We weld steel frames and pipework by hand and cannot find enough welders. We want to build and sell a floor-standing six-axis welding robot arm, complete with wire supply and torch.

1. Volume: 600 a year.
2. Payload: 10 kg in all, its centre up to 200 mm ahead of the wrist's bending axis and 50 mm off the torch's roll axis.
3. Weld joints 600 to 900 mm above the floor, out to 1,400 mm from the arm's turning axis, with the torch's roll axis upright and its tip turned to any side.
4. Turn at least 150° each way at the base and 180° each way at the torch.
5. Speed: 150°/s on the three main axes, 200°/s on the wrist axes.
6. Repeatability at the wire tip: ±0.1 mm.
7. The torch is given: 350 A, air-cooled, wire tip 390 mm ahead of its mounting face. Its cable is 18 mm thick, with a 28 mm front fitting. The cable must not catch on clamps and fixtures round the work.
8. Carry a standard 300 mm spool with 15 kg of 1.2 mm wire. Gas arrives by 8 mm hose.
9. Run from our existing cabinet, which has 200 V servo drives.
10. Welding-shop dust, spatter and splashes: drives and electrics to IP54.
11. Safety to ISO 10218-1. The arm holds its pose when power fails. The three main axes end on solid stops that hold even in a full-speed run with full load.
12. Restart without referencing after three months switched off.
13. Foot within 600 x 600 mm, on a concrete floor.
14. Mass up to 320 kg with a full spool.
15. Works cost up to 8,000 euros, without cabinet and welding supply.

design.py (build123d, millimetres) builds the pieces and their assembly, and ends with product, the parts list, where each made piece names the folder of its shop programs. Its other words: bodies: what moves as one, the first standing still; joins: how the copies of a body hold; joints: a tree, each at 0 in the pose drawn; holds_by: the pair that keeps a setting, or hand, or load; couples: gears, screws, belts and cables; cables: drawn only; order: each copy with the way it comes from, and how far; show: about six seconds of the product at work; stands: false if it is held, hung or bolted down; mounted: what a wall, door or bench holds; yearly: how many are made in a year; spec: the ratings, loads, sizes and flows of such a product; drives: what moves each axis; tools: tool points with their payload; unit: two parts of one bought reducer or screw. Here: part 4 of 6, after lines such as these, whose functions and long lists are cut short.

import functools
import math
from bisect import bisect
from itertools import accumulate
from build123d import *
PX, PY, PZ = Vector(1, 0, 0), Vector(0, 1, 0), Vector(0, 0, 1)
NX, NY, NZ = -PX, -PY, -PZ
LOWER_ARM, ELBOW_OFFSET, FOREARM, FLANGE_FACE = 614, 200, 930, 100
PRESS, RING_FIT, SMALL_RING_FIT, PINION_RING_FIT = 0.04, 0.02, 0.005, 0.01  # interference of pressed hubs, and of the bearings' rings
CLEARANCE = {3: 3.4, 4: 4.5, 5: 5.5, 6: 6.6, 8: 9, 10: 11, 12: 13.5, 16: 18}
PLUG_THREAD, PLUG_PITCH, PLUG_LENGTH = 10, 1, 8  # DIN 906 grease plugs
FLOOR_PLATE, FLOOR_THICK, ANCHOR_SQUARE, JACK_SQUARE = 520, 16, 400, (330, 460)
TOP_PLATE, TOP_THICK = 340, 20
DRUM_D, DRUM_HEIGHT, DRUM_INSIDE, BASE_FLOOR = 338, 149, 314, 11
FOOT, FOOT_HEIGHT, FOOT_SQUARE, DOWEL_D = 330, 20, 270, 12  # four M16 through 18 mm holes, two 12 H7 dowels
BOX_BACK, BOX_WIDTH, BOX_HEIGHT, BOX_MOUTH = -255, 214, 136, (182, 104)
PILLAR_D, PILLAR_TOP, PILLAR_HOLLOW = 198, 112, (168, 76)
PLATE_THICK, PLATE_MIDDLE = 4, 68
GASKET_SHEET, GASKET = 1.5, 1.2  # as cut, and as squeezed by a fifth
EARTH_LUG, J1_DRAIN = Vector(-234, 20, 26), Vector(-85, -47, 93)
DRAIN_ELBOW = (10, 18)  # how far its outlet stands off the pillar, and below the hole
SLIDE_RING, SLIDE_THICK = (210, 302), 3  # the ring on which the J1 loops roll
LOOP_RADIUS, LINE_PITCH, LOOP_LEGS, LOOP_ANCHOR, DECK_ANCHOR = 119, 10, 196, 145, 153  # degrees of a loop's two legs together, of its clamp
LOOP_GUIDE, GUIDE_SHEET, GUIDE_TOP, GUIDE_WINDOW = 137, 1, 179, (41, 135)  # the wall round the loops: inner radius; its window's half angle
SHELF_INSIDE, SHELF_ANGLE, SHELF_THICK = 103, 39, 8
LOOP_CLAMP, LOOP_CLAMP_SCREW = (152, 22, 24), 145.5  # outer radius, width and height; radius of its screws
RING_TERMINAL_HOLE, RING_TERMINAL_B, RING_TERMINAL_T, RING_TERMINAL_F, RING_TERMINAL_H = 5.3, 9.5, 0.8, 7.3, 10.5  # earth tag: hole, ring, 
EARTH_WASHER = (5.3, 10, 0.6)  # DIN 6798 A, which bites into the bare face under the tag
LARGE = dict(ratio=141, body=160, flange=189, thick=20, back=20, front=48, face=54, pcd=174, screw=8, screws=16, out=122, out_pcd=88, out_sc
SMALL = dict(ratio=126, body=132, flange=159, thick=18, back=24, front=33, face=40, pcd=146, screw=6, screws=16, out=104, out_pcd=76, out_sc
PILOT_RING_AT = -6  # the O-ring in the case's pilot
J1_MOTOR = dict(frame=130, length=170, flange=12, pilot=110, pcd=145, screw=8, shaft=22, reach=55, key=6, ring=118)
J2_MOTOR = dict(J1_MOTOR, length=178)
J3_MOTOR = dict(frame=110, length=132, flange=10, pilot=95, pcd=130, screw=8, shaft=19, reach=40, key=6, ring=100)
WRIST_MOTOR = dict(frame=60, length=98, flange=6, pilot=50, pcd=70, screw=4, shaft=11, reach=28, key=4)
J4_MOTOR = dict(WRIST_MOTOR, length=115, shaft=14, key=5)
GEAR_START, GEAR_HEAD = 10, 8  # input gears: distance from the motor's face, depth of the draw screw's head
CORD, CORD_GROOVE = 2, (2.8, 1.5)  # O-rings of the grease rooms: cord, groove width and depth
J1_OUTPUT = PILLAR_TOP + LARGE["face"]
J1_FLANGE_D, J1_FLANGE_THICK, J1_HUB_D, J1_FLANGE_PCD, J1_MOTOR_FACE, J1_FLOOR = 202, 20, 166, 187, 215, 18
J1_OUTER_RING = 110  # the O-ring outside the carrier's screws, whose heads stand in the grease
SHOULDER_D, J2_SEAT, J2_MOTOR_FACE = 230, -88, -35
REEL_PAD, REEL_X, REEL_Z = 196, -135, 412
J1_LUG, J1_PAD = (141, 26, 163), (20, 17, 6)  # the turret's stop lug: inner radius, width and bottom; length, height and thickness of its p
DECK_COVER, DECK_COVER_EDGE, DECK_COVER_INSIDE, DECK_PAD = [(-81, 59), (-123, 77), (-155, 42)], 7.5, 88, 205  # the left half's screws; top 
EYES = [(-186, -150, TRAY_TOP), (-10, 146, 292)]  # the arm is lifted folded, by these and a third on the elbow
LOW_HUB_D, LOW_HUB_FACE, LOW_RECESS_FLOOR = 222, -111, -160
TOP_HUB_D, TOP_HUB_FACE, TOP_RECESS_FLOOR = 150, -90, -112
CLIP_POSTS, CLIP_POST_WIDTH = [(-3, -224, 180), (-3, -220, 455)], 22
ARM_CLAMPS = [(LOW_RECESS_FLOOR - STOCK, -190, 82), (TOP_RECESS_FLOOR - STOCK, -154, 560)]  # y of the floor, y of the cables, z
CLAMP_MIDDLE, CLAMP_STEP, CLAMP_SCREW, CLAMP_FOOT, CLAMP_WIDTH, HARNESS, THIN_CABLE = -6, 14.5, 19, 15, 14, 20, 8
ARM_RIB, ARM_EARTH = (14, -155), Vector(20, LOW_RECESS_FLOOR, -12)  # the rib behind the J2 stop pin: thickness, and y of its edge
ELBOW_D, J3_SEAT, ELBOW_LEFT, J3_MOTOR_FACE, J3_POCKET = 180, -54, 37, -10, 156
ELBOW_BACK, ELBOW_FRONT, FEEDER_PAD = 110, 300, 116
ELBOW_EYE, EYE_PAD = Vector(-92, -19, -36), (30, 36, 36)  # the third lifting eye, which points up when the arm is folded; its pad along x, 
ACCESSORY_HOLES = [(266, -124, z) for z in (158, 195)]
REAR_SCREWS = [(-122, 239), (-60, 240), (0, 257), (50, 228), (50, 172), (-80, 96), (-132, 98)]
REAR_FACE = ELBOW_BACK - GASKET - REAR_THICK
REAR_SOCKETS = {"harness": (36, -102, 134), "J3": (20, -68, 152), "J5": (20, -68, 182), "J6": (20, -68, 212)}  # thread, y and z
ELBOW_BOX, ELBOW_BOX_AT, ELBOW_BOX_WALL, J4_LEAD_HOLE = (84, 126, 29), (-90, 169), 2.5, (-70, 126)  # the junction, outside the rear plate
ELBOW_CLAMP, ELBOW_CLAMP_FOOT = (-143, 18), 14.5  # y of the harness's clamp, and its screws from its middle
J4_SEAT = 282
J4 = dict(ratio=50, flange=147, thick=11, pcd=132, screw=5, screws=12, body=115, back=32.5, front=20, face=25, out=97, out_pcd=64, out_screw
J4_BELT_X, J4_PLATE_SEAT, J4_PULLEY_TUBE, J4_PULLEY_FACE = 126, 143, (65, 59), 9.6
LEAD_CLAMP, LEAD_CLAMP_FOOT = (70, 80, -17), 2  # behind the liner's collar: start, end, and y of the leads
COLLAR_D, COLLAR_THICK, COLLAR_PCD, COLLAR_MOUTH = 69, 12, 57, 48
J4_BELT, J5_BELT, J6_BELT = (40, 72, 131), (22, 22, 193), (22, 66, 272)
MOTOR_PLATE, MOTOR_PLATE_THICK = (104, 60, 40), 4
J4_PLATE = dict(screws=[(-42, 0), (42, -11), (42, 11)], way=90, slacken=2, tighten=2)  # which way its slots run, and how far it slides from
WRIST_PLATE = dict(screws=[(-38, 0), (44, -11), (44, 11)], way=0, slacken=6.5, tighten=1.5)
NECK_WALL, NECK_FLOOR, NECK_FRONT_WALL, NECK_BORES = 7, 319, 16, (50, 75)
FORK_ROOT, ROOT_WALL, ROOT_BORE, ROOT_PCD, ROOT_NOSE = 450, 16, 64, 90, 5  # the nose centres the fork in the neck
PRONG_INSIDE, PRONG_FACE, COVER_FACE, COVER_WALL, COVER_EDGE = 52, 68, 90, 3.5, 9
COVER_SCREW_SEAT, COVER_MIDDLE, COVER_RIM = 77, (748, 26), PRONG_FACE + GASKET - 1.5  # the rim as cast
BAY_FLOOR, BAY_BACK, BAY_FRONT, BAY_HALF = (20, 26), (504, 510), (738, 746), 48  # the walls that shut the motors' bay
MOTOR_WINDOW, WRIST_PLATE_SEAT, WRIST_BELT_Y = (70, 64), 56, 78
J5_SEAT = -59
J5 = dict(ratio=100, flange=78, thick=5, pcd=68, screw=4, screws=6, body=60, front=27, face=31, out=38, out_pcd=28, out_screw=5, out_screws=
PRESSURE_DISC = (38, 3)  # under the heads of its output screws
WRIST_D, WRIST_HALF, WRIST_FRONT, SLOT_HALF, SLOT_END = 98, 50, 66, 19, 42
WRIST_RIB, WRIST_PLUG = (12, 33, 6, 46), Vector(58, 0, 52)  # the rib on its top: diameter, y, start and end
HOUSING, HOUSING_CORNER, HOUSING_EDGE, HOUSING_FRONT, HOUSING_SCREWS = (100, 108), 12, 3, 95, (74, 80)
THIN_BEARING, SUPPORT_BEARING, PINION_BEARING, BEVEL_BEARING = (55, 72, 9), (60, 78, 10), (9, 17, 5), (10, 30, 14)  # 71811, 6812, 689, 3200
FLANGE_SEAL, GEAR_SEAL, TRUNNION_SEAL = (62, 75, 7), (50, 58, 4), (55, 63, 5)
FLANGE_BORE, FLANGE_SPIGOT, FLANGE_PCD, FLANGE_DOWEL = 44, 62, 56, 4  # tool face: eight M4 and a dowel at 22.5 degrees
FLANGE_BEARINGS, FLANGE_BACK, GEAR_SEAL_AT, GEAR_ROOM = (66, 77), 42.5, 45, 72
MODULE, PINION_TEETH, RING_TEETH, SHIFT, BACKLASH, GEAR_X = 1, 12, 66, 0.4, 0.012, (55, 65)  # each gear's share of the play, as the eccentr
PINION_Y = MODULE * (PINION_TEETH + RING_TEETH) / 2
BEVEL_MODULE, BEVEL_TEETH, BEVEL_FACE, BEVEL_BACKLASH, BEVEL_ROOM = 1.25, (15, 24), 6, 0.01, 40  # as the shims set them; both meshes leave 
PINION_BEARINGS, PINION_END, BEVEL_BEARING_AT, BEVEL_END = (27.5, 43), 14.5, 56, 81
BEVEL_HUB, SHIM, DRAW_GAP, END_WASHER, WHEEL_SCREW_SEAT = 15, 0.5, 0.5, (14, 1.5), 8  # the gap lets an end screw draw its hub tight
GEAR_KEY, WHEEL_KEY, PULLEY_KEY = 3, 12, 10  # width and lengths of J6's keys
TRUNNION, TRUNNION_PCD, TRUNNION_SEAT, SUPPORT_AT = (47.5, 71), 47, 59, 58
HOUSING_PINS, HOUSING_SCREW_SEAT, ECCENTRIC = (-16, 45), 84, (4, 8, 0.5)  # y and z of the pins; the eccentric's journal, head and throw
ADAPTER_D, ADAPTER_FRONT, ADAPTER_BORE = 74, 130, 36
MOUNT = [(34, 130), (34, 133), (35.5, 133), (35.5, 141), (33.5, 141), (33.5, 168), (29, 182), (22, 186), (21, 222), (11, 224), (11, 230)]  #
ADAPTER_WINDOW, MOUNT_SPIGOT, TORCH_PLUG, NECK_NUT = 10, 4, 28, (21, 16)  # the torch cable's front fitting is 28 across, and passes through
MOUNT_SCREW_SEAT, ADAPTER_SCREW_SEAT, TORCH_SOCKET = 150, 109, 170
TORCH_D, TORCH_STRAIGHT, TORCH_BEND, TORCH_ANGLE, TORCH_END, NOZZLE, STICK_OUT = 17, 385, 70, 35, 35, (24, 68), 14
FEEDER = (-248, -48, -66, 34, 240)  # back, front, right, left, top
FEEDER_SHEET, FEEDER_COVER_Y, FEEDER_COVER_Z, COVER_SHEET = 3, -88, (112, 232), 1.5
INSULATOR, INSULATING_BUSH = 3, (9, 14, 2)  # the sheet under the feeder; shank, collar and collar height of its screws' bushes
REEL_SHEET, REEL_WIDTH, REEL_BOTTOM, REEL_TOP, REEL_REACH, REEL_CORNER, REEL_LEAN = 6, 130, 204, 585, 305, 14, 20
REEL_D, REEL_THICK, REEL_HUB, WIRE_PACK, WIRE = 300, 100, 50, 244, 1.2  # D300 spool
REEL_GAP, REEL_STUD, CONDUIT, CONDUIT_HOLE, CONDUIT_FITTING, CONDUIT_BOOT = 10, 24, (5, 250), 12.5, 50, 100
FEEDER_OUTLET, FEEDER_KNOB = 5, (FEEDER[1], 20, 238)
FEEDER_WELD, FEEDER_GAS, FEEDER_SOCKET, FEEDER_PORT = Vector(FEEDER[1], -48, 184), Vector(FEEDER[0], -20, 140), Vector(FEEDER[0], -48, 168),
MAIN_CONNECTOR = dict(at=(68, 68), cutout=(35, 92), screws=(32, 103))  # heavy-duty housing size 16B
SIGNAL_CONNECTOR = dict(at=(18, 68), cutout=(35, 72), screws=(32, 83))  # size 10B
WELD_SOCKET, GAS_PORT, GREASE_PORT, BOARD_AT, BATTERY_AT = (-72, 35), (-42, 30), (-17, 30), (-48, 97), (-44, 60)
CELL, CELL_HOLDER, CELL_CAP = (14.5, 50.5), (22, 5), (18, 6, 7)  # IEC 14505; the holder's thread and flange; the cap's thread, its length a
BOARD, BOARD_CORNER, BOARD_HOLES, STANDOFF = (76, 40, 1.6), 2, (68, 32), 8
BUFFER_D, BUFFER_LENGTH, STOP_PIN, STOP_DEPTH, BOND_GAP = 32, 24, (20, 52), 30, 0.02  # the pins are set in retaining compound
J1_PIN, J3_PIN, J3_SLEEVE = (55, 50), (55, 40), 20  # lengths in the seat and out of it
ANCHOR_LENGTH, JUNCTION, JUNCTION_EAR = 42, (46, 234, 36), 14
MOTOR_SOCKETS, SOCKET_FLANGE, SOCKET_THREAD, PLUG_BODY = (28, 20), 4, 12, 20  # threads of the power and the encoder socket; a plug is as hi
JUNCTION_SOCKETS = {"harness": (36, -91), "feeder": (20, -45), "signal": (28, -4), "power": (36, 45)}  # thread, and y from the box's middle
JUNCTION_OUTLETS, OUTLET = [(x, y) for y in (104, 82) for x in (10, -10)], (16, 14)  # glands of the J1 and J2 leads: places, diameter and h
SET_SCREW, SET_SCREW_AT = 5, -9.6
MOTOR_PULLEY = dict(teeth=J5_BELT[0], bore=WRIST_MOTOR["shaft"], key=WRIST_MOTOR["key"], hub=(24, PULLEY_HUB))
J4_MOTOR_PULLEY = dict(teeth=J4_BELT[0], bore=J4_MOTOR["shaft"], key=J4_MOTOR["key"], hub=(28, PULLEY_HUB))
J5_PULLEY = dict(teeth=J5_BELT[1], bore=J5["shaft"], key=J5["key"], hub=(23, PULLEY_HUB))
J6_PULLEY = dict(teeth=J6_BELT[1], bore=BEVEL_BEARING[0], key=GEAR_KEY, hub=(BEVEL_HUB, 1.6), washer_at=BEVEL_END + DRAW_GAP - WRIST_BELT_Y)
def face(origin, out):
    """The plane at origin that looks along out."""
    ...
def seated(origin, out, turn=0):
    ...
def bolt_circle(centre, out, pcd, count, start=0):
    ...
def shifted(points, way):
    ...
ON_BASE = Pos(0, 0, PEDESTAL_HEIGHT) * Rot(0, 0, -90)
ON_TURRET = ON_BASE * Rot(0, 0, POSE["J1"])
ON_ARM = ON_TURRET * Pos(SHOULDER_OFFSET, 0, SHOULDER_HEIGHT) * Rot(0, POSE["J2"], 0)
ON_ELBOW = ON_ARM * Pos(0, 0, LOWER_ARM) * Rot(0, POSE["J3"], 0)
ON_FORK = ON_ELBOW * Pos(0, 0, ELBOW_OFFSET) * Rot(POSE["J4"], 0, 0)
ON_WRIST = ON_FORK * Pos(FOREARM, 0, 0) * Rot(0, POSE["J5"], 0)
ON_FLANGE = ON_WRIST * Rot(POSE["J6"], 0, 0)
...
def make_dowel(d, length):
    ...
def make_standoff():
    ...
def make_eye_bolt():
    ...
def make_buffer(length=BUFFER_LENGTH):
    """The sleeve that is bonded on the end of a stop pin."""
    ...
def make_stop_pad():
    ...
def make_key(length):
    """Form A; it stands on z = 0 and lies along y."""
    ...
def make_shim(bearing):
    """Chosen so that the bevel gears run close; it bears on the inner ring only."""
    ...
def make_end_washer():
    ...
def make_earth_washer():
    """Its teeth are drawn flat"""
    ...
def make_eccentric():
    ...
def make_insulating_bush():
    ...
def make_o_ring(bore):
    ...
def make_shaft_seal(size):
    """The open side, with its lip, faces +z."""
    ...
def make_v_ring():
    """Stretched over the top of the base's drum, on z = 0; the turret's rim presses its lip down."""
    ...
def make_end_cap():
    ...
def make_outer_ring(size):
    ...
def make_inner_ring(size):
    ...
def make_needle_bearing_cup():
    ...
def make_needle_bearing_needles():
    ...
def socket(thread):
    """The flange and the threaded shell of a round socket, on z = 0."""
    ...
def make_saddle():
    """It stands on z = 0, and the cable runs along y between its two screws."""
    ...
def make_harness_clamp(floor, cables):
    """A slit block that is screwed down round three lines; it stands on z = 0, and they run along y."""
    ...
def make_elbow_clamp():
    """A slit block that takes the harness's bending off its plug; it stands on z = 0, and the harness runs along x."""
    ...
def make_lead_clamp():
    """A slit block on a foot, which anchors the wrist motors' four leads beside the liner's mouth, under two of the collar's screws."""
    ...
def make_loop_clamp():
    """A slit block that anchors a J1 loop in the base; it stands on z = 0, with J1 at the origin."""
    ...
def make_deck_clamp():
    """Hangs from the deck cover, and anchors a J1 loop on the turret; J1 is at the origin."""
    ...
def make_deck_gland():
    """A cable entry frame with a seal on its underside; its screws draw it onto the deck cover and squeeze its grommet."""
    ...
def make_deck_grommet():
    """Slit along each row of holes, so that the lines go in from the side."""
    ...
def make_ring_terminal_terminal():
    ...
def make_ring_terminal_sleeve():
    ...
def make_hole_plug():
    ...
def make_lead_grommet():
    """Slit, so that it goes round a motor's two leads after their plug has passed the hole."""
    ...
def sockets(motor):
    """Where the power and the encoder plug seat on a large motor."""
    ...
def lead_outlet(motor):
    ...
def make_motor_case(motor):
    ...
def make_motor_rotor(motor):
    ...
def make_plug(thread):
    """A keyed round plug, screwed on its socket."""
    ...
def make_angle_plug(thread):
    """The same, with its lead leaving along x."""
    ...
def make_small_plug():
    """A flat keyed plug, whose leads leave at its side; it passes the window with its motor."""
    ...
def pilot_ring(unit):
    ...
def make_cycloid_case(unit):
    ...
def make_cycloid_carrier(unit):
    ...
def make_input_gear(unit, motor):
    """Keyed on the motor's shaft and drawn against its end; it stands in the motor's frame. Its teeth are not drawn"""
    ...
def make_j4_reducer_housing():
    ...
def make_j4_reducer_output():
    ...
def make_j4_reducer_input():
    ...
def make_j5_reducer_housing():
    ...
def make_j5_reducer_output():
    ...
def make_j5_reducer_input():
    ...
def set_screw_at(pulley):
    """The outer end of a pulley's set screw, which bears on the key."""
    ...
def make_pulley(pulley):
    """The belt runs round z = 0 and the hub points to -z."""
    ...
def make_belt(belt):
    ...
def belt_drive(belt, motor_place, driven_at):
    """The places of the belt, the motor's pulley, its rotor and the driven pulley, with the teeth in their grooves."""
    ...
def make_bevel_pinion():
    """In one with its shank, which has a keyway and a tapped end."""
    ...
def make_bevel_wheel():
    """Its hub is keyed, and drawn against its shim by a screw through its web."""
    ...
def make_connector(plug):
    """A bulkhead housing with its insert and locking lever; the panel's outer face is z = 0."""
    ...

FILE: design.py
def make_weld_socket():
    return piece(spun([(0, -24), (7, -24), (7, -14), (12, -14), (12, 0), (17, 0), (17, 4), (14, 6), (14, 20), (6.5, 20), (6.5, 2), (0, 2)]))


def make_gas_port():
    return piece(hexagon(20, 0, 14), rod((0, 0, 0), NZ, 16, 16), less=[rod((0, 0, -16), PZ, 6, 30), rod((0, 0, 4), PZ, 14.9, 10)])


def make_grease_port():
    return piece(hexagon(20, 0, 14), rod((0, 0, 0), NZ, 16, 16), less=[rod((0, 0, -16), PZ, 6, 30), rod((0, 0, 4), PZ, PLUG_THREAD, 10)])


def make_drain_elbow():
    """A swivel elbow, from which a tube leads J1's old grease to the connector plate."""
    off, drop = DRAIN_ELBOW
    return piece(rod((0, 0, -PLUG_LENGTH), PZ, PLUG_THREAD, PLUG_LENGTH + 2), hexagon(14, 2, 2 * off - 4), rod((0, 0, off), PY, 11, drop), less=[rod((0, 0, off + 5), NZ, 6, 30), rod((0, 0, off), PY, 5, drop)])


def make_battery_pack():
    d, length = CELL
    return piece(spun([(0, 0), (d / 2, 0), (d / 2, length - 1.5), (2.5, length - 1.5), (2.5, length), (0, length)]))


CELL_SEAT = CELL_HOLDER[1] - CELL_CAP[1] - CELL[1]


def make_battery_holder():
    """It opens outward; the panel's outer face is z = 0. Its contacts are not drawn"""
    (thread, flange), bore, step = CELL_HOLDER, CELL[0] / 2 + 0.2, CELL_HOLDER[1] - CELL_CAP[1] - 1
    return piece(spun([(0, CELL_SEAT - 3), (bore + 2, CELL_SEAT - 3), (bore + 2, -14), (thread / 2, -14), (thread / 2, 0), (thread / 2 + 3, 0), (thread / 2 + 3, flange), (CELL_CAP[0] / 2, flange), (CELL_CAP[0] / 2, step),
                       (bore, step), (bore, CELL_SEAT), (0, CELL_SEAT)]))


def make_battery_cap():
    """Sealed, with a slot for a coin."""
    (thread, length, head), r = CELL_CAP, CELL_HOLDER[0] / 2 + 1
    return piece(spun([(0, -length), (thread / 2, -length), (thread / 2, 0), (r, 0), (r, head - 1), (r - 1, head), (0, head)]), less=[block((-8, 8), (-1.2, 1.2), (head - 3, head))])


def make_turret_junction():
    """A distribution box with four sockets, and the J1 and J2 leads in glands."""
    width, length, height = JUNCTION
    fittings = [socket(thread).translate((0, y, height)) for thread, y in JUNCTION_SOCKETS.values()] + [boss((*p, height), PZ, *OUTLET, 2) for p in JUNCTION_OUTLETS]
    return piece(prism(Plane.XY, oblong(20, length + 2 * JUNCTION_EAR, 6), 4), drafted(Plane.XY, oblong(width, length, 5), height, 1), *fittings, less=[rod(p - TURRET_BLOCK, PZ, CLEARANCE[5], 4) for p in TURRET_BLOCK_SCREWS])


def make_elbow_junction():
    """A distribution box with four sockets, sealed onto the outside of the rear plate. Its wiring lies inside it, and only J4's lead enters the belt room."""
    (width, height, depth), plane = ELBOW_BOX, face(on_rear(*ELBOW_BOX_AT), NX)
    shell = drafted(plane, oblong(width, height, 6), depth, 2).cut(prism(plane, oblong(width, height, 6), depth - ELBOW_BOX_WALL, ELBOW_BOX_WALL))
    fittings = [seated(on_rear(y, z, -depth), NX) * socket(thread) for thread, y, z in REAR_SOCKETS.values()]
    return piece(shell, *fittings, *(rod(p, NX, 9, depth - 1) for p in ELBOW_BOX_SCREWS), less=[rod(p, NX, CLEARANCE[4], depth) for p in ELBOW_BOX_SCREWS])


# ---------------------------------------------------------------- wire feeder, reel and torch

FEED_WINDOW = (-197, -87)
FEEDER_FEET = shifted(FEEDER_SCREWS, PZ * (FEEDER_SHEET + INSULATOR))
FEED_ROLLS = [Vector(x, -7, ELBOW_OFFSET + side * 15.2) for x in (-165, -120) for side in (-1, 1)]


def make_feeder_body():
    """Motor, encoder and gas valve lie behind the vented cover; the rolls are open to the left."""
    back, front, right, left, top = FEEDER
    floor = FEEDER_FEET[0].Z
    with BuildPart() as feeder:
        add(prism(Plane.XZ.offset(-left), oblong(front - back, top - floor, 10, (back + front) / 2, (top + floor) / 2), left - right))
        add(prism(Plane.XZ.offset(-left), oblong(FEED_WINDOW[1] - FEED_WINDOW[0], 110, 8, sum(FEED_WINDOW) / 2, ELBOW_OFFSET + 16), left + 8), mode=Mode.SUBTRACT)
        add([spun([(0, -2), (7, -2), (7, 0), (5, 0), (5, 14), (7, 14), (7, 16), (0, 16)], p, PY) for p in FEED_ROLLS])
        add([rod(Vector(p.X, right, p.Z), NY, 10, right - FEEDER_COVER_Y - COVER_SHEET) for p in FEEDER_COVER_SCREWS])
        add(rod(((back + front) / 2, right, FEEDER_COVER_SCREWS[0].Z), NY, 84, 16))  # the motor's end
        add(spun([(0, 0), (21, 0), (21, 22), (16, 26), (16, FEEDER_OUTLET - front), (0, FEEDER_OUTLET - front)], on_j4(front), PX))  # torch connection
        add(rod(on_j4(back), NX, 16, 22))  # wire inlet
        add([rod(FEEDER_WELD, PX, 22, FEEDER_PORT), rod(FEEDER_GAS, NX, 13, FEEDER_PORT), rod(FEEDER_SOCKET, NX, 16, FEEDER_PORT)])
        add([rod(FEEDER_KNOB, NX, 24, 36), rod(FEEDER_KNOB, PX, 10, 20)])  # pressure arm
        add([rod(p, PZ, 6, 14) for p in FEEDER_FEET] + [rod(p + PY * COVER_SHEET, PY, 4, 10) for p in FEEDER_COVER_SCREWS], mode=Mode.SUBTRACT)
    return feeder.part


def make_feed_roll():
    return piece(spun([(5, 0), (15, 0), (15, 6.3), (14.3, 7), (15, 7.7), (15, 14), (5, 14)]))


def make_pressure_knob():
    with BuildPart() as knob:
        add(spun([(5, 0), (13, 0), (14, 48), (18, 52), (18, 72), (15, 76), (0, 76), (0, 20), (5, 20)]))
        with BuildSketch(Plane.XY.offset(54)):
            with PolarLocations(20, 8):
                Circle(4)
        extrude(amount=24, mode=Mode.SUBTRACT)
    return knob.part


def make_reel_axle():
    """Its head holds the drag brake; the bracket's face is z = 0."""
    return piece(spun([(0, -REEL_STUD), (6, -REEL_STUD), (6, 0), (30, 0), (30, 5), (10, 5), (10, REEL_THICK), (14, REEL_THICK), (14, REEL_THICK + 8), (0, REEL_THICK + 8)]))


def make_reel_hub():
    end, r = REEL_GAP + REEL_THICK, REEL_HUB / 2
    return piece(spun([(10.05, 5.05), (40, 5.05), (40, REEL_GAP), (r, REEL_GAP), (r, end - 1), (20, end - 1), (20, end + 12), (15, end + 12), (15, REEL_THICK), (10.05, REEL_THICK)]))


def make_reel_cap():
    return piece(spun([(20, 0), (36, 0), (36, 4), (28, 6), (27, 16), (0, 16), (0, 13), (20, 13)]))


def make_spool():
    r, bore, w = REEL_D / 2, REEL_HUB / 2 + 0.5, REEL_THICK
    return piece(spun([(bore, 0), (r, 0), (r, 4), (WIRE_PACK / 2, 4), (WIRE_PACK / 2, w - 4), (r, w - 4), (r, w), (bore, w)]), less=[rod(p, PZ, 46, w) for p in bolt_circle((0, 0, 0), PZ, 136, 6)])


def make_conduit_fitting():
    return piece(rod((0, 0, 0), NZ, 12, 13), hexagon(19, 0, 8), spun([(0, 8), (9, 8), (9, 30), (6.5, 34), (6.5, CONDUIT_FITTING), (0, CONDUIT_FITTING)]), less=[rod((0, 0, -13), PZ, 3, 90)])


def make_conduit_boot():
    return piece(spun([(6.5, 34), (9.5, 34), (9.5, CONDUIT_FITTING), (5.5, CONDUIT_BOOT), (4.5, CONDUIT_BOOT), (4.5, CONDUIT_FITTING), (6.5, CONDUIT_FITTING)]))


def make_collision_mount():
    """Centred by its spigot and clocked by a dowel; it lies along z, which is J6."""
    heads, r, back = shifted(MOUNT_SCREWS, PZ * (MOUNT_SCREW_SEAT - ADAPTER_FRONT)), (ADAPTER_BORE - RING_FIT) / 2, ADAPTER_FRONT - MOUNT_SPIGOT
    inside = [(TORCH_D / 2, MOUNT[-1][1]), (TORCH_D / 2, 206), (0, 206), (0, TORCH_SOCKET), (TORCH_PLUG / 2, TORCH_SOCKET), (TORCH_PLUG / 2, MOUNT_SCREW_SEAT), (15, MOUNT_SCREW_SEAT - 5), (15, back)]
    return piece(spun([(r - 0.5, back), (r, back + 0.5), (r, ADAPTER_FRONT), *MOUNT, *inside]),
                 less=[*(rod(p, PZ, 8, 40) for p in heads), *(rod(p, NZ, CLEARANCE[4], 21) for p in heads), rod(MOUNT_DOWEL, PZ, FLANGE_DOWEL + 0.01, 5), ring(2 * MOUNT[4][0] - 2, 80, 157, 159)])


TORCH_WAY = PX.rotate(Axis.Y, TORCH_ANGLE)
TORCH_KNEE = Vector(TORCH_STRAIGHT, 0, -TORCH_BEND) + (PZ * TORCH_BEND).rotate(Axis.Y, TORCH_ANGLE)
NOZZLE_AT = TORCH_KNEE + TORCH_WAY * TORCH_END


def make_torch_neck():
    """Its conductor, wire liner and gas way are not drawn"""
    with BuildPart() as neck:
        with BuildLine() as path:
            Line((206, 0, 0), (TORCH_STRAIGHT, 0, 0))
            TangentArc((TORCH_STRAIGHT, 0, 0), TORCH_KNEE, tangent=PX)
            Line(TORCH_KNEE, NOZZLE_AT + TORCH_WAY * 20)
        with BuildSketch(Plane.YZ.offset(206)):
            Circle(TORCH_D / 2)
        sweep(path=path.line)
        add(face((0, 0, 0), PX) * hexagon(NECK_NUT[0], MOUNT[-1][1], NECK_NUT[1]))  # union nut
    return neck.part


def make_gas_nozzle():
    r, length = NOZZLE[0] / 2, NOZZLE[1]
    return piece(spun([(TORCH_D / 2, 0), (r - 1, 0), (r, 1), (r, length - 22), (r - 3, length), (r - 4.5, length), (r - 2, length - 22), (r - 2, 20), (TORCH_D / 2, 20)]))


def make_contact_tip():
    """With its diffuser and the welding wire's free end."""
    length = NOZZLE[1]
    return piece(spun([(0, 20), (6, 20), (6, 38), (4, 40), (4, length - 7), (2, length - 2), (0.6, length - 2), (0.6, length + STICK_OUT), (0, length + STICK_OUT)]))


# ---------------------------------------------------------------- where the pieces stand

J1_UNIT, J1_DRIVE = ON_BASE * Pos(0, 0, PILLAR_TOP), ON_TURRET * seated((0, 0, J1_MOTOR_FACE), NZ, -135)
J2_UNIT, J2_DRIVE = ON_TURRET * seated(on_j2(J2_SEAT), NY), ON_TURRET * seated(on_j2(J2_MOTOR_FACE), NY, 180)
J3_UNIT, J3_DRIVE = ON_ELBOW * seated((0, J3_SEAT, 0), NY), ON_ELBOW * seated((0, J3_MOTOR_FACE, 0), NY)
J1_CARRIER, J2_CARRIER, J3_CARRIER = ON_TURRET * Pos(0, 0, PILLAR_TOP), ON_ARM * seated((0, J2_SEAT, 0), NY), ON_ARM * seated((0, J3_SEAT, LOWER_ARM), NY)
J4_UNIT, J4_DRIVE = ON_ELBOW * seated(on_j4(J4_SEAT), PX), ON_ELBOW * J4_MOTOR_PLACE
J5_UNIT, J5_DRIVE, J6_DRIVE = ON_FORK * seated(on_j5(J5_SEAT), PY), ON_FORK * J5_MOTOR_PLACE, ON_FORK * J6_MOTOR_PLACE
J4_LOOP, J4_PULLEY_AT, J4_ROTOR, J4_DRIVEN = belt_drive(J4_BELT, J4_DRIVE, (ON_ELBOW * Pos(on_j4(J4_BELT_X))).position)
J5_LOOP, J5_PULLEY_AT, J5_ROTOR, J5_DRIVEN = belt_drive(J5_BELT, J5_DRIVE, (ON_FORK * Pos(on_j5(-WRIST_BELT_Y))).position)
J6_LOOP, J6_PULLEY_AT, J6_ROTOR, J6_DRIVEN = belt_drive(J6_BELT, J6_DRIVE, (ON_FORK * Pos(on_j5(WRIST_BELT_Y))).position)
J4_PULLEY_SEAT, FLIP = J4_DRIVEN * Pos(0, 0, J4_BELT_X - J4_SEAT - J4["end"]), Rot(180, 0, 0)
ALONG_J5, ALONG_J6, ON_TOOL = ON_WRIST * seated((0, 0, 0), PY), ON_WRIST * seated((0, 0, 0), PX), ON_FLANGE * seated((0, 0, 0), PX)
ALONG_PINION = ALONG_J6 * Pos(PINION_Y, 0, 0)
ON_BOARD = ON_BASE * seated(on_plate(*BOARD_AT, STANDOFF), PX)
ON_REEL = ON_TURRET * seated((REEL_X, REEL_PAD + REEL_SHEET, REEL_Z), PY)
ON_NOZZLE = ON_FLANGE * Plane(NOZZLE_AT, x_dir=PY, z_dir=TORCH_WAY).location
ON_CONDUIT = ON_TURRET * REEL_HOOD * Pos(*CONDUIT, 0)
BASE_TAG, ARM_TAG = EARTH_LUG + NX * EARTH_WASHER[2], ARM_EARTH + NY * EARTH_WASHER[2]
ON_EARTH, ON_ARM_EARTH = ON_BASE * seated(BASE_TAG, NX), ON_ARM * seated(ARM_TAG, NY, 90)
ON_PINION, ON_BEVEL = ALONG_PINION * Rot(0, 0, 180 / PINION_TEETH), J6_DRIVEN * Pos(0, 0, -WRIST_BELT_Y)
BEVEL_PINION_AT = ALONG_J5 * Pos(0, 0, PINION_Y) * Rot(0, 0, 180 / BEVEL_TEETH[0])
IN_GROOVE, SQUEEZED = Pos(0, 0, CORD_GROOVE[1] / 2), Pos(0, 0, (GASKET - GASKET_SHEET) / 2)
LARGE_DRIVES = [(J1_DRIVE, J1_MOTOR), (J2_DRIVE, J2_MOTOR), (J3_DRIVE, J3_MOTOR)]
THIN_BEARINGS = [ALONG_J6 * Pos(0, 0, x) for x in FLANGE_BEARINGS]
ON_JUNCTION = {name: ON_TURRET * Pos(TURRET_BLOCK + Vector(0, y, JUNCTION[2] + SOCKET_FLANGE)) for name, (_, y) in JUNCTION_SOCKETS.items()}
ON_REAR = {name: ON_ELBOW * seated(on_rear(y, z, -ELBOW_BOX[2] - SOCKET_FLANGE), NX, 180 * (name == "harness")) for name, (_, y, z) in REAR_SOCKETS.items()}
SMALL_DRIVES = [(J4_DRIVE, J4_MOTOR), (J5_DRIVE, WRIST_MOTOR), (J6_DRIVE, WRIST_MOTOR)]
LEAD_GROMMETS = [ON_ELBOW * seated(on_rear(*J4_LEAD_HOLE), NX), *(ON_FORK * seated(p + NX * (BAY_BACK[1] - BAY_BACK[0]), NX) for p in LEAD_HOLES)]
ON_BATTERY = ON_BASE * seated(on_plate(*BATTERY_AT), NX)
SET_SCREWS = [(J4_PULLEY_AT, J4_MOTOR_PULLEY), (J5_PULLEY_AT, MOTOR_PULLEY), (J6_PULLEY_AT, MOTOR_PULLEY), (J5_DRIVEN, J5_PULLEY)]
ON_J2_STOP, ON_J3_STOPS = ON_ARM * seated(J2_STOP, PY), [ON_ELBOW * seated(p, NY) for p in J3_STOPS]
ON_J1_PADS = [ON_TURRET * seated((J1_LUG[0] + J1_PAD[0] / 2 + 2, side * J1_LUG[1] / 2, J1_LUG[2] + J1_PAD[1] / 2), PY * side) for side in (1, -1)]
GREASE_PLUGS = [ON_TURRET * Plane(J1_PLUG - J1_PLUG_WAY * 1.5, z_dir=J1_PLUG_WAY).location, ON_BASE * seated(on_plate(*GREASE_PORT, -14), NX), ON_TURRET * seated(J2_PLUG, PZ),
                ON_ARM * seated((0, LOW_RECESS_FLOOR, 0), NY), ON_ARM * seated((0, TOP_RECESS_FLOOR, LOWER_ARM), NY), ON_ELBOW * seated(J3_PLUG, NX), ON_WRIST * seated(WRIST_PLUG, PZ), ON_WRIST * seated(BEVEL_PLUG, NX)]


def in_face(unit):
    """Where the O-ring lies in a carrier's face."""
    return Pos(0, 0, unit["face"] - CORD_GROOVE[1] / 2)


def heading_in(frame, other):
    """The angle about z at which the x axis of the other frame lies in this one."""
    v = (frame.inverse() * other).x_axis.direction
    return math.degrees(math.atan2(v.Y, v.X))


def flange_screws(unit, z=None):
    return case_screws(unit, (0, 0, unit["thick"] if z is None else z), PZ)


def motor_heads(motor):
    return motor_screws(motor, (0, 0, -motor["flange"]), PZ)


def draw_screw(unit):
    return [(0, 0, GEAR_START + unit["shank"] - GEAR_HEAD)]


def dowel_in(place, unit):
    """The dowel that clocks a link on a reducer's output."""
    d = unit["dowel"][0]
    return place * Pos(output_dowel(unit, (0, 0, unit["face"] - d), PZ)) * make_dowel(d, 2 * d)


# Cap screws are of class 12.9. All screws and set screws go in with medium threadlocker, which also seals those that enter a grease room; the earth screws go in dry.
# name: standard, frame, where the heads bear, which way they look
SCREWS = {
    "Base screw": ("ISO4762 M16x40", ON_BASE, shifted(FOOT_SCREWS, PZ * (FOOT_HEIGHT + 3)), PZ),
    "Connector plate screw": ("ISO4762 M5x12", ON_BASE, [on_plate(p.Y, p.Z) for p in BOX_SCREWS], NX),
    "Connector screw": ("ISO4762 M4x8", ON_BASE, shifted(MAIN_PLUG_SCREWS, NX * 4), NX),
    "Board screw": ("ISO4762 M3x6", ON_BASE, shifted(BOARD_POSTS, PX * (STANDOFF + BOARD[2])), PX),
    "Shelf screw": ("ISO10642 M5x16", ON_BASE, shifted(SHELF_SCREWS, PZ * (SHELF_THICK - 0.1)), PZ),
    "Earth screw": ("ISO4762 M5x10", ON_EARTH, [(0, 0, RING_TERMINAL_T)], PZ),
    "Loop clamp screw": ("ISO4762 M5x35", ON_BASE, shifted(LOOP_CLAMP_SCREWS, PZ * (SLIDE_THICK + LOOP_CLAMP[2])), PZ),

    "Deck clamp screw": ("ISO4762 M4x12", ON_TURRET, DECK_CLAMP_SCREWS, PZ),
    "Deck cover screw": ("ISO4762 M5x12", ON_TURRET, shifted(DECK_COVER_SCREWS, PZ * (GASKET + PLATE_THICK)), PZ),
    "Gland screw": ("ISO4762 M5x10", ON_TURRET, shifted(GLAND_SCREWS, PZ * 6), PZ),
    "Arm earth screw": ("ISO4762 M5x10", ON_ARM_EARTH, [(0, 0, RING_TERMINAL_T)], PZ),
    "J1 case screw": ("ISO4762 M8x35", J1_UNIT, flange_screws(LARGE), PZ),
    "Deck screw": ("ISO4762 M8x30", ON_TURRET, shifted(DECK_SCREWS, NZ * J1_FLANGE_THICK), NZ),
    "J1 carrier screw": ("ISO4762 M12x35", ON_TURRET, output_screws(LARGE, (0, 0, J1_OUTPUT + J1_FLOOR), PZ), PZ),
    "J1 motor screw": ("ISO4762 M8x25", J1_DRIVE, motor_heads(J1_MOTOR), NZ),
    "J1 draw screw": ("ISO4762 M6x50", J1_DRIVE, draw_screw(LARGE), PZ),
    "J2 case screw": ("ISO4762 M8x35", J2_UNIT, flange_screws(LARGE), PZ),
    "J2 carrier screw": ("ISO4762 M12x35", ON_ARM, output_screws(LARGE, (0, LOW_RECESS_FLOOR, 0), NY), NY),
    "J2 motor screw": ("ISO4762 M8x25", J2_DRIVE, motor_heads(J2_MOTOR), NZ),
    "J2 draw screw": ("ISO4762 M6x50", J2_DRIVE, draw_screw(LARGE), PZ),
    "Turret junction screw": ("ISO4762 M5x12", ON_TURRET, shifted(TURRET_BLOCK_SCREWS, PZ * 4), PZ),
    "Reel bracket screw": ("ISO4762 M8x20", ON_TURRET, shifted(REEL_SCREWS, PY * REEL_SHEET), PY),
    "Clip screw": ("ISO4762 M6x12", ON_ARM, shifted(CLIP_SCREWS, NY * 2), NY),
    "Clamp screw": ("ISO4762 M6x25", ON_ARM, shifted(CLAMP_SCREWS, NY * CLAMP_FOOT), NY),
    "J3 case screw": ("ISO4762 M6x30", J3_UNIT, flange_screws(SMALL), PZ),
    "J3 carrier screw": ("ISO4762 M8x30", ON_ARM, output_screws(SMALL, (0, TOP_RECESS_FLOOR, LOWER_ARM), NY), NY),
    "J3 motor screw": ("ISO4762 M8x20", J3_DRIVE, motor_heads(J3_MOTOR), NZ),
    "J3 draw screw": ("ISO4762 M6x45", J3_DRIVE, draw_screw(SMALL), PZ),
    "J4 housing screw": ("ISO4762 M5x20", J4_UNIT, flange_screws(J4), PZ),
    "J4 output screw": ("ISO4762 M5x20", ON_FORK, output_screws(J4, (NECK_FLOOR, 0, 0), PX), PX),
    "J4 pulley screw": ("ISO4762 M4x14", J4_PULLEY_SEAT, bolt_circle((0, 0, 8), PZ, J4["end_pcd"], 6), PZ),
    "J4 motor screw": ("ISO4762 M4x10", J4_DRIVE, motor_heads(J4_MOTOR), NZ),
    "J4 plate screw": ("ISO4762 M4x12", J4_DRIVE, plate_screws(J4_PLATE, z=MOTOR_PLATE_THICK), PZ),
    "Rear plate screw": ("ISO4762 M4x14", ON_ELBOW, [on_rear(*p) for p in REAR_SCREWS], NX),
    "Collar screw": ("ISO4762 M4x20", ON_ELBOW, [p + NX * (COLLAR_THICK + LEAD_CLAMP_FOOT * (p.Y < 0)) for p in COLLAR_SCREWS], NX),
    "Elbow junction screw": ("ISO4762 M4x35", ON_ELBOW, shifted(ELBOW_BOX_SCREWS, NX * ELBOW_BOX[2]), NX),
    "Elbow clamp screw": ("ISO4762 M5x20", ON_ELBOW, shifted(ELBOW_CLAMP_SCREWS, NX * ELBOW_CLAMP_FOOT), NX),
    "Accessory screw": ("ISO7380 M5x6", ON_ELBOW, ACCESSORY_HOLES, PX),
    "Feeder bracket screw": ("ISO4762 M6x14", ON_ELBOW, shifted(PAD_SCREWS, PZ * FEEDER_SHEET), PZ),
    "Feeder screw": ("ISO4762 M6x20", ON_ELBOW, shifted(FEEDER_SCREWS, NZ * INSULATING_BUSH[2]), NZ),
    "Feeder cover screw": ("ISO7380 M4x10", ON_ELBOW, FEEDER_COVER_SCREWS, NY),
    "Fork screw": ("ISO4762 M6x30", ON_FORK, shifted(ROOT_SCREWS, PX * ROOT_WALL), PX),
    "J5 housing screw": ("ISO4762 M4x12", J5_UNIT, flange_screws(J5, -J5["thick"]), NZ),
    "J5 output screw": ("ISO4762 M5x20", ON_WRIST, output_screws(J5, (0, PRESSURE_DISC[1] - SLOT_HALF - 1, 0), PY), PY),
    "J5 motor screw": ("ISO4762 M4x10", J5_DRIVE, motor_heads(WRIST_MOTOR), NZ),
    "J5 plate screw": ("ISO4762 M4x12", J5_DRIVE, plate_screws(WRIST_PLATE, z=MOTOR_PLATE_THICK), PZ),
    "J6 motor screw": ("ISO4762 M4x10", J6_DRIVE, motor_heads(WRIST_MOTOR), NZ),
    "J6 plate screw": ("ISO4762 M4x12", J6_DRIVE, plate_screws(WRIST_PLATE, z=MOTOR_PLATE_THICK), PZ),
    "Right cover screw": ("ISO4762 M4x16", ON_FORK, cover_screws(-1, COVER_SCREW_SEAT), NY),
    "Left cover screw": ("ISO4762 M4x16", ON_FORK, cover_screws(1, COVER_SCREW_SEAT), PY),
    "Trunnion screw": ("ISO4762 M3x16", ON_WRIST, shifted(TRUNNION_SCREWS, PY * (TRUNNION_SEAT - WRIST_HALF)), PY),
    "Wheel screw": ("ISO4762 M3x16", ON_PINION, [(0, 0, WHEEL_SCREW_SEAT)], NZ),
    "J6 pulley screw": ("ISO7380 M4x10", ON_BEVEL, [(0, 0, BEVEL_END + DRAW_GAP + END_WASHER[1])], PZ),
    "J6 housing screw": ("ISO4762 M5x30", ON_WRIST, shifted(J6_SCREWS, PX * (HOUSING_SCREW_SEAT - WRIST_FRONT)), PX),
    "Tool screw": ("ISO4762 M4x16", ON_TOOL, shifted(TOOL_SCREWS, PZ * (ADAPTER_SCREW_SEAT - FLANGE_FACE)), PZ),
    "Mount screw": ("ISO4762 M4x30", ON_TOOL, shifted(MOUNT_SCREWS, PZ * (MOUNT_SCREW_SEAT - ADAPTER_FRONT)), PZ),
}


def screws(name):
    standard, frame, heads, out = SCREWS[name]
    return [frame * seated(p, out) * make_screw(standard) for p in heads]


if __name__ == "__main__":
    large_case, large_carrier, large_gear = make_cycloid_case(LARGE), make_cycloid_carrier(LARGE), make_input_gear(LARGE, J1_MOTOR)
    wrist_case, wrist_rotor, wrist_plate, motor_pulley = make_motor_case(WRIST_MOTOR), make_motor_rotor(WRIST_MOTOR), make_wrist_motor_plate(), make_pulley(MOTOR_PULLEY)
    cover_gasket = make_cover_gasket()
    assembly = Compound(children=[
        make_floor_plate(),  # Floor plate-1
        Pos(0, 0, FLOOR_THICK) * make_column(),  # Column-1
        ON_BASE * Pos(0, 0, -TOP_THICK) * make_top_plate(),  # Top plate-1
        *[Pos(p + PZ * ANCHOR_LENGTH) * make_anchor() for p in ANCHORS],  # Anchor
        *[Pos(p + PZ * FLOOR_THICK) * make_washer() for p in ANCHORS],  # Anchor washer
        *[Pos(p + PZ * (FLOOR_THICK + 3)) * make_nut(16, 24, 14.8) for p in ANCHORS],  # Anchor nut
        ON_BASE * make_base(),  # Base-1
        *[ON_BASE * Pos(p + NZ * 14) * make_dowel(DOWEL_D, 24) for p in FOOT_DOWELS],  # Base dowel
        *[ON_BASE * Pos(p + PZ * FOOT_HEIGHT) * make_washer() for p in FOOT_SCREWS],  # Base washer
        ON_BASE * make_connector_plate(),  # Connector plate-1
        ON_BASE * seated((BOX_BACK - GASKET, 0, PLATE_MIDDLE), PX) * SQUEEZED * make_connector_gasket(),  # Connector gasket-1
        ON_BASE * seated(on_plate(*MAIN_CONNECTOR["at"]), NX) * make_connector(MAIN_CONNECTOR),  # Main connector-1
        ON_BASE * seated(on_plate(*SIGNAL_CONNECTOR["at"]), NX) * make_connector(SIGNAL_CONNECTOR),  # Signal connector-1
        ON_BASE * seated(on_plate(*WELD_SOCKET), NX) * make_weld_socket(),  # Weld socket-1
        ON_BASE * seated(on_plate(*WELD_SOCKET, PLATE_THICK), PX) * make_nut(24, 30, 5),  # Weld socket nut-1
        ON_BASE * seated(on_plate(*GAS_PORT), NX) * make_gas_port(),  # Gas port-1
        ON_BASE * seated(on_plate(*GREASE_PORT), NX) * make_grease_port(),  # Grease port-1
        *[ON_BASE * seated(on_plate(*p, PLATE_THICK), PX) * make_nut(16, 20, 5) for p in (GAS_PORT, GREASE_PORT)],  # Gas port nut
        ON_BASE * seated(J1_DRAIN, NX) * make_drain_elbow(),  # Drain elbow-1
        ON_BASE * Pos(0, 0, BASE_FLOOR) * make_slide_ring(),  # Slide ring-1
        ON_BASE * seated((0, 0, LOOP_FLOOR), PZ, LOOP_ANCHOR) * make_loop_clamp(),  # Left loop clamp-1
        ON_BASE * seated((0, 0, LOOP_FLOOR), PZ, -LOOP_ANCHOR) * make_loop_clamp(),  # Right loop clamp-1
        ON_BASE * make_loop_shelf(),  # Loop shelf-1
        ON_BASE * make_loop_guide(),  # Loop guide-1
        *[ON_BASE * seated(p + out * GUIDE_SHEET, out) * make_screw("ISO7380 M4x10") for p, out in GUIDE_SCREWS],  # Guide screw
        ON_BASE * Pos(J1_STOP + NZ * J1_PIN[0]) * make_dowel(STOP_PIN[0] - BOND_GAP, sum(J1_PIN)),  # J1 stop pin-1
        *[ON_BASE * seated(p, PX) * make_standoff() for p in BOARD_POSTS],  # Standoff
        ON_BOARD * make_battery_board(),  # Battery board-1
        ON_BATTERY * make_battery_holder(),  # Battery holder-1
        ON_BASE * seated(on_plate(*BATTERY_AT, PLATE_THICK), PX) * make_nut(CELL_HOLDER[0], 27, 4),  # Battery holder nut-1
        ON_BATTERY * Pos(0, 0, CELL_SEAT) * make_battery_pack(),  # Battery pack-1
        ON_BATTERY * Pos(0, 0, CELL_HOLDER[1]) * make_battery_cap(),  # Battery cap-1
        *[place * make_earth_washer() for place in (ON_EARTH, ON_ARM_EARTH)],  # Earth washer
        *[place * make_ring_terminal_terminal() for place in (ON_EARTH, ON_ARM_EARTH)],  # Earth tag
        *[place * make_ring_terminal_sleeve() for place in (ON_EARTH, ON_ARM_EARTH)],  # Earth tag sleeve
        *[place * large_case for place in (J1_UNIT, J2_UNIT)],  # Large reducer case
        *[place * large_carrier for place in (J1_CARRIER, J2_CARRIER)],  # Large reducer carrier
        *[dowel_in(place, LARGE) for place in (J1_CARRIER, J2_CARRIER)],  # Large carrier dowel
        *[place * large_gear for place in (J1_DRIVE, J2_DRIVE)],  # Large input gear
        *[place * Pos(0, 0, PILOT_RING_AT) * make_o_ring(pilot_ring(LARGE)) for place in (J1_UNIT, J2_UNIT)],  # Large case O-ring
        *[place * in_face(LARGE) * make_o_ring(LARGE["face_ring"]) for place in (J1_CARRIER, J2_CARRIER)],  # Large carrier O-ring
        ON_BASE * Pos(0, 0, DRUM_HEIGHT) * make_v_ring(),  # Base seal-1
        ON_TURRET * make_j1_motor_flange(),  # J1 motor flange-1
        ON_TURRET * Pos(0, 0, J1_OUTPUT) * IN_GROOVE * make_o_ring(J1_OUTER_RING),  # J1 flange O-ring-1
        ON_TURRET * make_turret(),  # Turret-1
        ON_TURRET * Pos(DECK_DOWEL + NZ * 8) * make_dowel(8, 16),  # Deck dowel-1
        ON_TURRET * make_deck_grommet(),  # Deck grommet-1
        ON_TURRET * make_deck_gland(),  # Deck gland-1
        ON_TURRET * make_deck_cover(),  # Deck cover-1
        ON_TURRET * Pos(0, 0, DECK_PAD) * SQUEEZED * make_deck_gasket(),  # Deck gasket-1
        *[ON_TURRET * Rot(0, 0, side * DECK_ANCHOR) * make_deck_clamp() for side in (1, -1)],  # Deck clamp
        *[place * make_stop_pad() for place in ON_J1_PADS],  # Stop pad
        J1_DRIVE * make_motor_case(J1_MOTOR),  # J1 motor-1
        J1_DRIVE * make_motor_rotor(J1_MOTOR),  # J1 rotor-1
        J2_DRIVE * make_motor_case(J2_MOTOR),  # J2 motor-1
        J2_DRIVE * make_motor_rotor(J2_MOTOR),  # J2 rotor-1
        *[place * IN_GROOVE * make_o_ring(J1_MOTOR["ring"]) for place in (J1_DRIVE, J2_DRIVE)],  # Large O-ring
        *[place * seated(sockets(motor)[0], PX) * make_plug(MOTOR_SOCKETS[0]) for place, motor in LARGE_DRIVES],  # Motor plug
        *[place * seated(sockets(motor)[1], PX) * make_plug(MOTOR_SOCKETS[1]) for place, motor in LARGE_DRIVES],  # Encoder plug
        ON_JUNCTION["power"] * make_plug(JUNCTION_SOCKETS["power"][0]),  # Power trunk plug-1
        ON_JUNCTION["signal"] * make_plug(JUNCTION_SOCKETS["signal"][0]),  # Signal trunk plug-1
        ON_JUNCTION["harness"] * make_plug(JUNCTION_SOCKETS["harness"][0]),  # Harness plug-1
        ON_REAR["harness"] * make_angle_plug(REAR_SOCKETS["harness"][0]),  # Harness angle plug-1
        ON_JUNCTION["feeder"] * make_plug(JUNCTION_SOCKETS["feeder"][0]),  # Lead plug-1
        *[ON_REAR[axis] * make_angle_plug(REAR_SOCKETS[axis][0]) for axis in ("J3", "J5", "J6")],  # Lead angle plug
        *[place * seated(lead_outlet(motor), NX) * make_small_plug() for place, motor in SMALL_DRIVES],  # Small motor plug
        ON_J2_STOP * Pos(0, 0, -STOP_DEPTH) * make_dowel(STOP_PIN[0] - BOND_GAP, STOP_PIN[1]),  # Stop pin-1
        ON_J2_STOP * make_buffer(),  # Stop buffer-1
        *[place * Pos(0, 0, -J3_PIN[0]) * make_dowel(STOP_PIN[0] - BOND_GAP, sum(J3_PIN)) for place in ON_J3_STOPS],  # J3 stop pin
        *[place * Pos(0, 0, J3_PIN[1] + 2 - J3_SLEEVE) * make_buffer(J3_SLEEVE) for place in ON_J3_STOPS],  # J3 stop buffer
        *[place * make_grub(PLUG_THREAD, PLUG_LENGTH) for place in GREASE_PLUGS],  # Grease plug
        *[place * make_eye_bolt() for place in (*(ON_TURRET * seated(p, PZ) for p in EYES), ON_ELBOW * seated(ELBOW_EYE, NX, 90))],  # Eye bolt
        ON_TURRET * Pos(TURRET_BLOCK) * make_turret_junction(),  # Turret junction-1
        ON_TURRET * make_reel_bracket(),  # Reel bracket-1
        ON_REEL * make_reel_axle(),  # Reel axle-1
        ON_REEL * make_reel_hub(),  # Reel hub-1
        ON_REEL * Pos(0, 0, -REEL_SHEET) * FLIP * make_lock_nut(),  # Reel axle nut-1
        ON_REEL * Pos(0, 0, REEL_GAP) * make_spool(),  # Wire spool-1
        ON_REEL * Pos(0, 0, REEL_GAP + REEL_THICK) * make_reel_cap(),  # Reel cap-1
        ON_CONDUIT * make_conduit_fitting(),  # Conduit fitting-1
        ON_CONDUIT * make_conduit_boot(),  # Conduit boot-1
        ON_CONDUIT * Pos(0, 0, -REEL_SHEET) * FLIP * make_nut(12, 18, 6),  # Conduit nut-1
        ON_ARM * make_lower_arm(),  # Lower arm-1
        *[ON_ARM * seated(p, NY) * make_saddle() for p in CLIP_POSTS],  # Cable clip
        ON_ARM * seated((0, ARM_CLAMPS[0][0], ARM_CLAMPS[0][2]), NY) * make_harness_clamp(*ARM_CLAMPS[0][:2]),  # Lower harness clamp-1
        ON_ARM * seated((0, ARM_CLAMPS[1][0], ARM_CLAMPS[1][2]), NY) * make_harness_clamp(*ARM_CLAMPS[1][:2]),  # Upper harness clamp-1
        J3_UNIT * make_cycloid_case(SMALL),  # J3 reducer case-1
        J3_CARRIER * make_cycloid_carrier(SMALL),  # J3 reducer carrier-1
        dowel_in(J3_CARRIER, SMALL),  # J3 dowel-1
        J3_DRIVE * make_input_gear(SMALL, J3_MOTOR),  # J3 input gear-1
        J3_UNIT * Pos(0, 0, PILOT_RING_AT) * make_o_ring(pilot_ring(SMALL)),  # J3 case O-ring-1
        J3_CARRIER * in_face(SMALL) * make_o_ring(SMALL["face_ring"]),  # J3 carrier O-ring-1
        J3_DRIVE * make_motor_case(J3_MOTOR),  # J3 motor-1
        J3_DRIVE * make_motor_rotor(J3_MOTOR),  # J3 rotor-1
        J3_DRIVE * IN_GROOVE * make_o_ring(J3_MOTOR["ring"]),  # J3 O-ring-1
        ON_ELBOW * make_elbow_housing(),  # Elbow housing-1
        J4_UNIT * make_j4_reducer_housing(),  # J4 reducer housing-1
        ON_FORK * seated((J4_SEAT, 0, 0), PX) * make_j4_reducer_output(),  # J4 reducer output-1
        dowel_in(ON_FORK * seated((J4_SEAT, 0, 0), PX), J4),  # J4 dowel-1
        J4_PULLEY_SEAT * FLIP * Pos(0, 0, -J4["end"]) * make_j4_reducer_input(),  # J4 reducer input-1
        J4_PULLEY_SEAT * make_j4_pulley(),  # J4 pulley-1
        J4_DRIVE * make_motor_case(J4_MOTOR),  # J4 motor-1
        J4_ROTOR * make_motor_rotor(J4_MOTOR),  # J4 rotor-1
        *[place * wrist_case for place in (J5_DRIVE, J6_DRIVE)],  # Wrist motor
        *[place * wrist_rotor for place in (J5_ROTOR, J6_ROTOR)],  # Wrist rotor
        J4_DRIVE * make_j4_motor_plate(),  # J4 motor plate-1
        J4_PULLEY_AT * make_pulley(J4_MOTOR_PULLEY),  # J4 motor pulley-1
        *[place * seated(set_screw_at(pulley), PX) * make_grub(4, SET_SCREW) for place, pulley in SET_SCREWS],  # Pulley set screw
        J4_LOOP * make_belt(J4_BELT),  # J4 belt-1
        ON_ELBOW * seated((ELBOW_BACK - GASKET, 0, 0), PX) * SQUEEZED * make_elbow_gasket(),  # Elbow gasket-1
        ON_ELBOW * make_elbow_rear_plate(),  # Elbow rear plate-1
        ON_ELBOW * make_elbow_junction(),  # Elbow junction-1
        ON_ELBOW * seated(on_rear(ELBOW_CLAMP[0], REAR_SOCKETS["harness"][2]), NX) * make_elbow_clamp(),  # Elbow harness clamp-1
        ON_ELBOW * make_lead_clamp(),  # Lead clamp-1
        ON_ELBOW * seated(on_j4(REAR_FACE), PX) * make_liner_collar(),  # Liner collar-1
        ON_ELBOW * seated(on_j4(REAR_FACE), PX) * make_liner(),  # Liner-1
        ON_ELBOW * make_feeder_bracket(),  # Feeder bracket-1
        ON_ELBOW * Pos(0, 0, FEEDER_PAD + FEEDER_SHEET) * make_feeder_insulator(),  # Feeder insulator-1
        *[ON_ELBOW * Pos(p) * make_insulating_bush() for p in FEEDER_SCREWS],  # Insulating bush
        ON_ELBOW * make_feeder_body(),  # Wire feeder-1
        *[ON_ELBOW * seated(p, PY) * make_feed_roll() for p in FEED_ROLLS],  # Feed roll
        ON_ELBOW * seated(FEEDER_KNOB, PX) * make_pressure_knob(),  # Pressure knob-1
        ON_ELBOW * make_feeder_cover(),  # Feeder cover-1
        ON_FORK * seated((0, 0, 0), PX) * make_liner_bush(),  # Liner bush-1
        ON_FORK * make_neck(),  # Neck-1
        ON_FORK * seated(ROOT_DOWEL + NX * 6, PX) * make_dowel(6, 12),  # Fork dowel-1

        ON_FORK * seated((0, 0, 0), PX) * make_guide_bush(),  # Guide bush-1
        ON_FORK * make_fork(),  # Fork-1
        *[ON_FORK * seated(p, PX) * make_hole_plug() for p in ACCESS_HOLES],  # Hole plug
        *[place * make_lead_grommet() for place in LEAD_GROMMETS],  # Lead grommet
        *[place * wrist_plate for place in (J5_DRIVE, J6_DRIVE)],  # Wrist motor plate
        *[place * motor_pulley for place in (J5_PULLEY_AT, J6_PULLEY_AT)],  # Motor pulley
        J5_LOOP * make_belt(J5_BELT),  # J5 belt-1
        J6_LOOP * make_belt(J6_BELT),  # J6 belt-1
        *[ON_FORK * seated((0, y, 0), NY) * SQUEEZED * cover_gasket for y in (-PRONG_FACE, PRONG_FACE + GASKET)],  # Cover gasket
        ON_FORK * make_right_cover(),  # Right cover-1
        ON_FORK * make_left_cover(),  # Left cover-1
        J5_UNIT * make_j5_reducer_housing(),  # J5 reducer housing-1
        ALONG_J5 * Pos(0, 0, J5_SEAT) * make_j5_reducer_output(),  # J5 reducer output-1
        dowel_in(ALONG_J5 * Pos(0, 0, J5_SEAT), J5),  # J5 dowel-1
        J5_DRIVEN * Pos(0, 0, -WRIST_BELT_Y - J5_SEAT) * FLIP * make_j5_reducer_input(),  # J5 reducer input-1
        J5_DRIVEN * make_pulley(J5_PULLEY),  # J5 pulley-1
        ON_WRIST * make_wrist_body(),  # Wrist body-1
        ALONG_J5 * Pos(0, 0, -SLOT_HALF - 1) * make_pressure_disc(),  # Pressure disc-1
        ALONG_J5 * Pos(0, 0, SLOT_HALF + 1) * make_end_cap(),  # End cap-1
        ALONG_J5 * make_trunnion(),  # Trunnion-1
        ALONG_J5 * Pos(0, 0, SUPPORT_AT - 0.5) * FLIP * make_shaft_seal(TRUNNION_SEAL),  # Trunnion seal-1
        ALONG_J5 * Pos(0, 0, SUPPORT_AT) * make_outer_ring(SUPPORT_BEARING),  # Support bearing outer-1
        ALONG_J5 * Pos(0, 0, SUPPORT_AT) * make_inner_ring(SUPPORT_BEARING),  # Support bearing inner-1
        *[place * make_outer_ring(THIN_BEARING) for place in THIN_BEARINGS],  # Thin bearing outer
        *[place * make_inner_ring(THIN_BEARING) for place in THIN_BEARINGS],  # Thin bearing inner
        ALONG_J5 * Pos(0, 0, BEVEL_BEARING_AT) * make_outer_ring(BEVEL_BEARING),  # Bevel bearing outer-1
        ALONG_J5 * Pos(0, 0, BEVEL_BEARING_AT) * make_inner_ring(BEVEL_BEARING),  # Bevel bearing inner-1
        ON_BEVEL * seated(key_floor(BEVEL_BEARING[0], BEVEL_END - PULLEY_KEY / 2), PX) * make_key(PULLEY_KEY),  # Pulley key-1
        J6_DRIVEN * make_pulley(J6_PULLEY),  # J6 pulley-1
        ON_BEVEL * Pos(0, 0, BEVEL_END + DRAW_GAP) * make_end_washer(),  # End washer-1
        BEVEL_PINION_AT * make_bevel_pinion(),  # Bevel pinion-1
        ALONG_J5 * Pos(0, 0, BEVEL_BEARING_AT - SHIM) * make_shim(BEVEL_BEARING),  # Pinion shim-1
        ALONG_PINION * make_bevel_wheel(),  # Bevel wheel-1
        ALONG_PINION * Pos(0, 0, PINION_BEARINGS[0] - SHIM) * make_shim(PINION_BEARING),  # Wheel shim-1
        ON_PINION * seated(key_floor(PINION_BEARING[0], PINION_END + WHEEL_KEY / 2), PX) * make_key(WHEEL_KEY),  # Wheel key-1
        ON_PINION * make_pinion_shaft(),  # Pinion shaft-1
        ALONG_PINION * Pos(0, 0, PINION_BEARINGS[0]) * make_outer_ring(PINION_BEARING),  # Pinion bearing outer-1
        ALONG_PINION * Pos(0, 0, PINION_BEARINGS[0]) * make_inner_ring(PINION_BEARING),  # Pinion bearing inner-1
        ALONG_PINION * Pos(0, 0, PINION_BEARINGS[1]) * make_needle_bearing_cup(),  # Needle cup-1
        ALONG_PINION * Pos(0, 0, PINION_BEARINGS[1]) * make_needle_bearing_needles(),  # Needles-1
        ALONG_PINION * make_bearing_sleeve(),  # Bearing sleeve-1
        ALONG_J6 * Pos(0, 0, GEAR_SEAL_AT) * make_shaft_seal(GEAR_SEAL),  # Gear room seal-1
        ON_WRIST * seated(J6_PIVOT + NX * 6, PX) * make_dowel(ECCENTRIC[0], 12),  # Housing dowel-1
        ON_WRIST * seated(J6_ECCENTRIC, PX) * make_eccentric(),  # Eccentric pin-1
        ALONG_J6 * make_j6_housing(),  # J6 housing-1
        ALONG_J6 * Pos(0, 0, HOUSING_FRONT - 0.5) * FLIP * make_shaft_seal(FLANGE_SEAL),  # Flange seal-1
        ON_TOOL * make_hollow_flange(),  # Hollow flange-1
        ON_TOOL * make_bearing_spacer(),  # Bearing spacer-1
        ON_TOOL * make_ring_gear(),  # Ring gear-1
        ON_TOOL * make_flange_nut(),  # Flange nut-1
        ON_TOOL * Pos(TOOL_DOWEL + NZ * 6) * make_dowel(FLANGE_DOWEL, 10),  # Tool dowel-1
        ON_TOOL * make_flange_bush(),  # Flange bush-1
        ON_TOOL * make_torch_adapter(),  # Torch adapter-1
        ON_TOOL * Pos(MOUNT_DOWEL + NZ * 6) * make_dowel(FLANGE_DOWEL, 10),  # Mount dowel-1
        ON_TOOL * make_collision_mount(),  # Collision mount-1
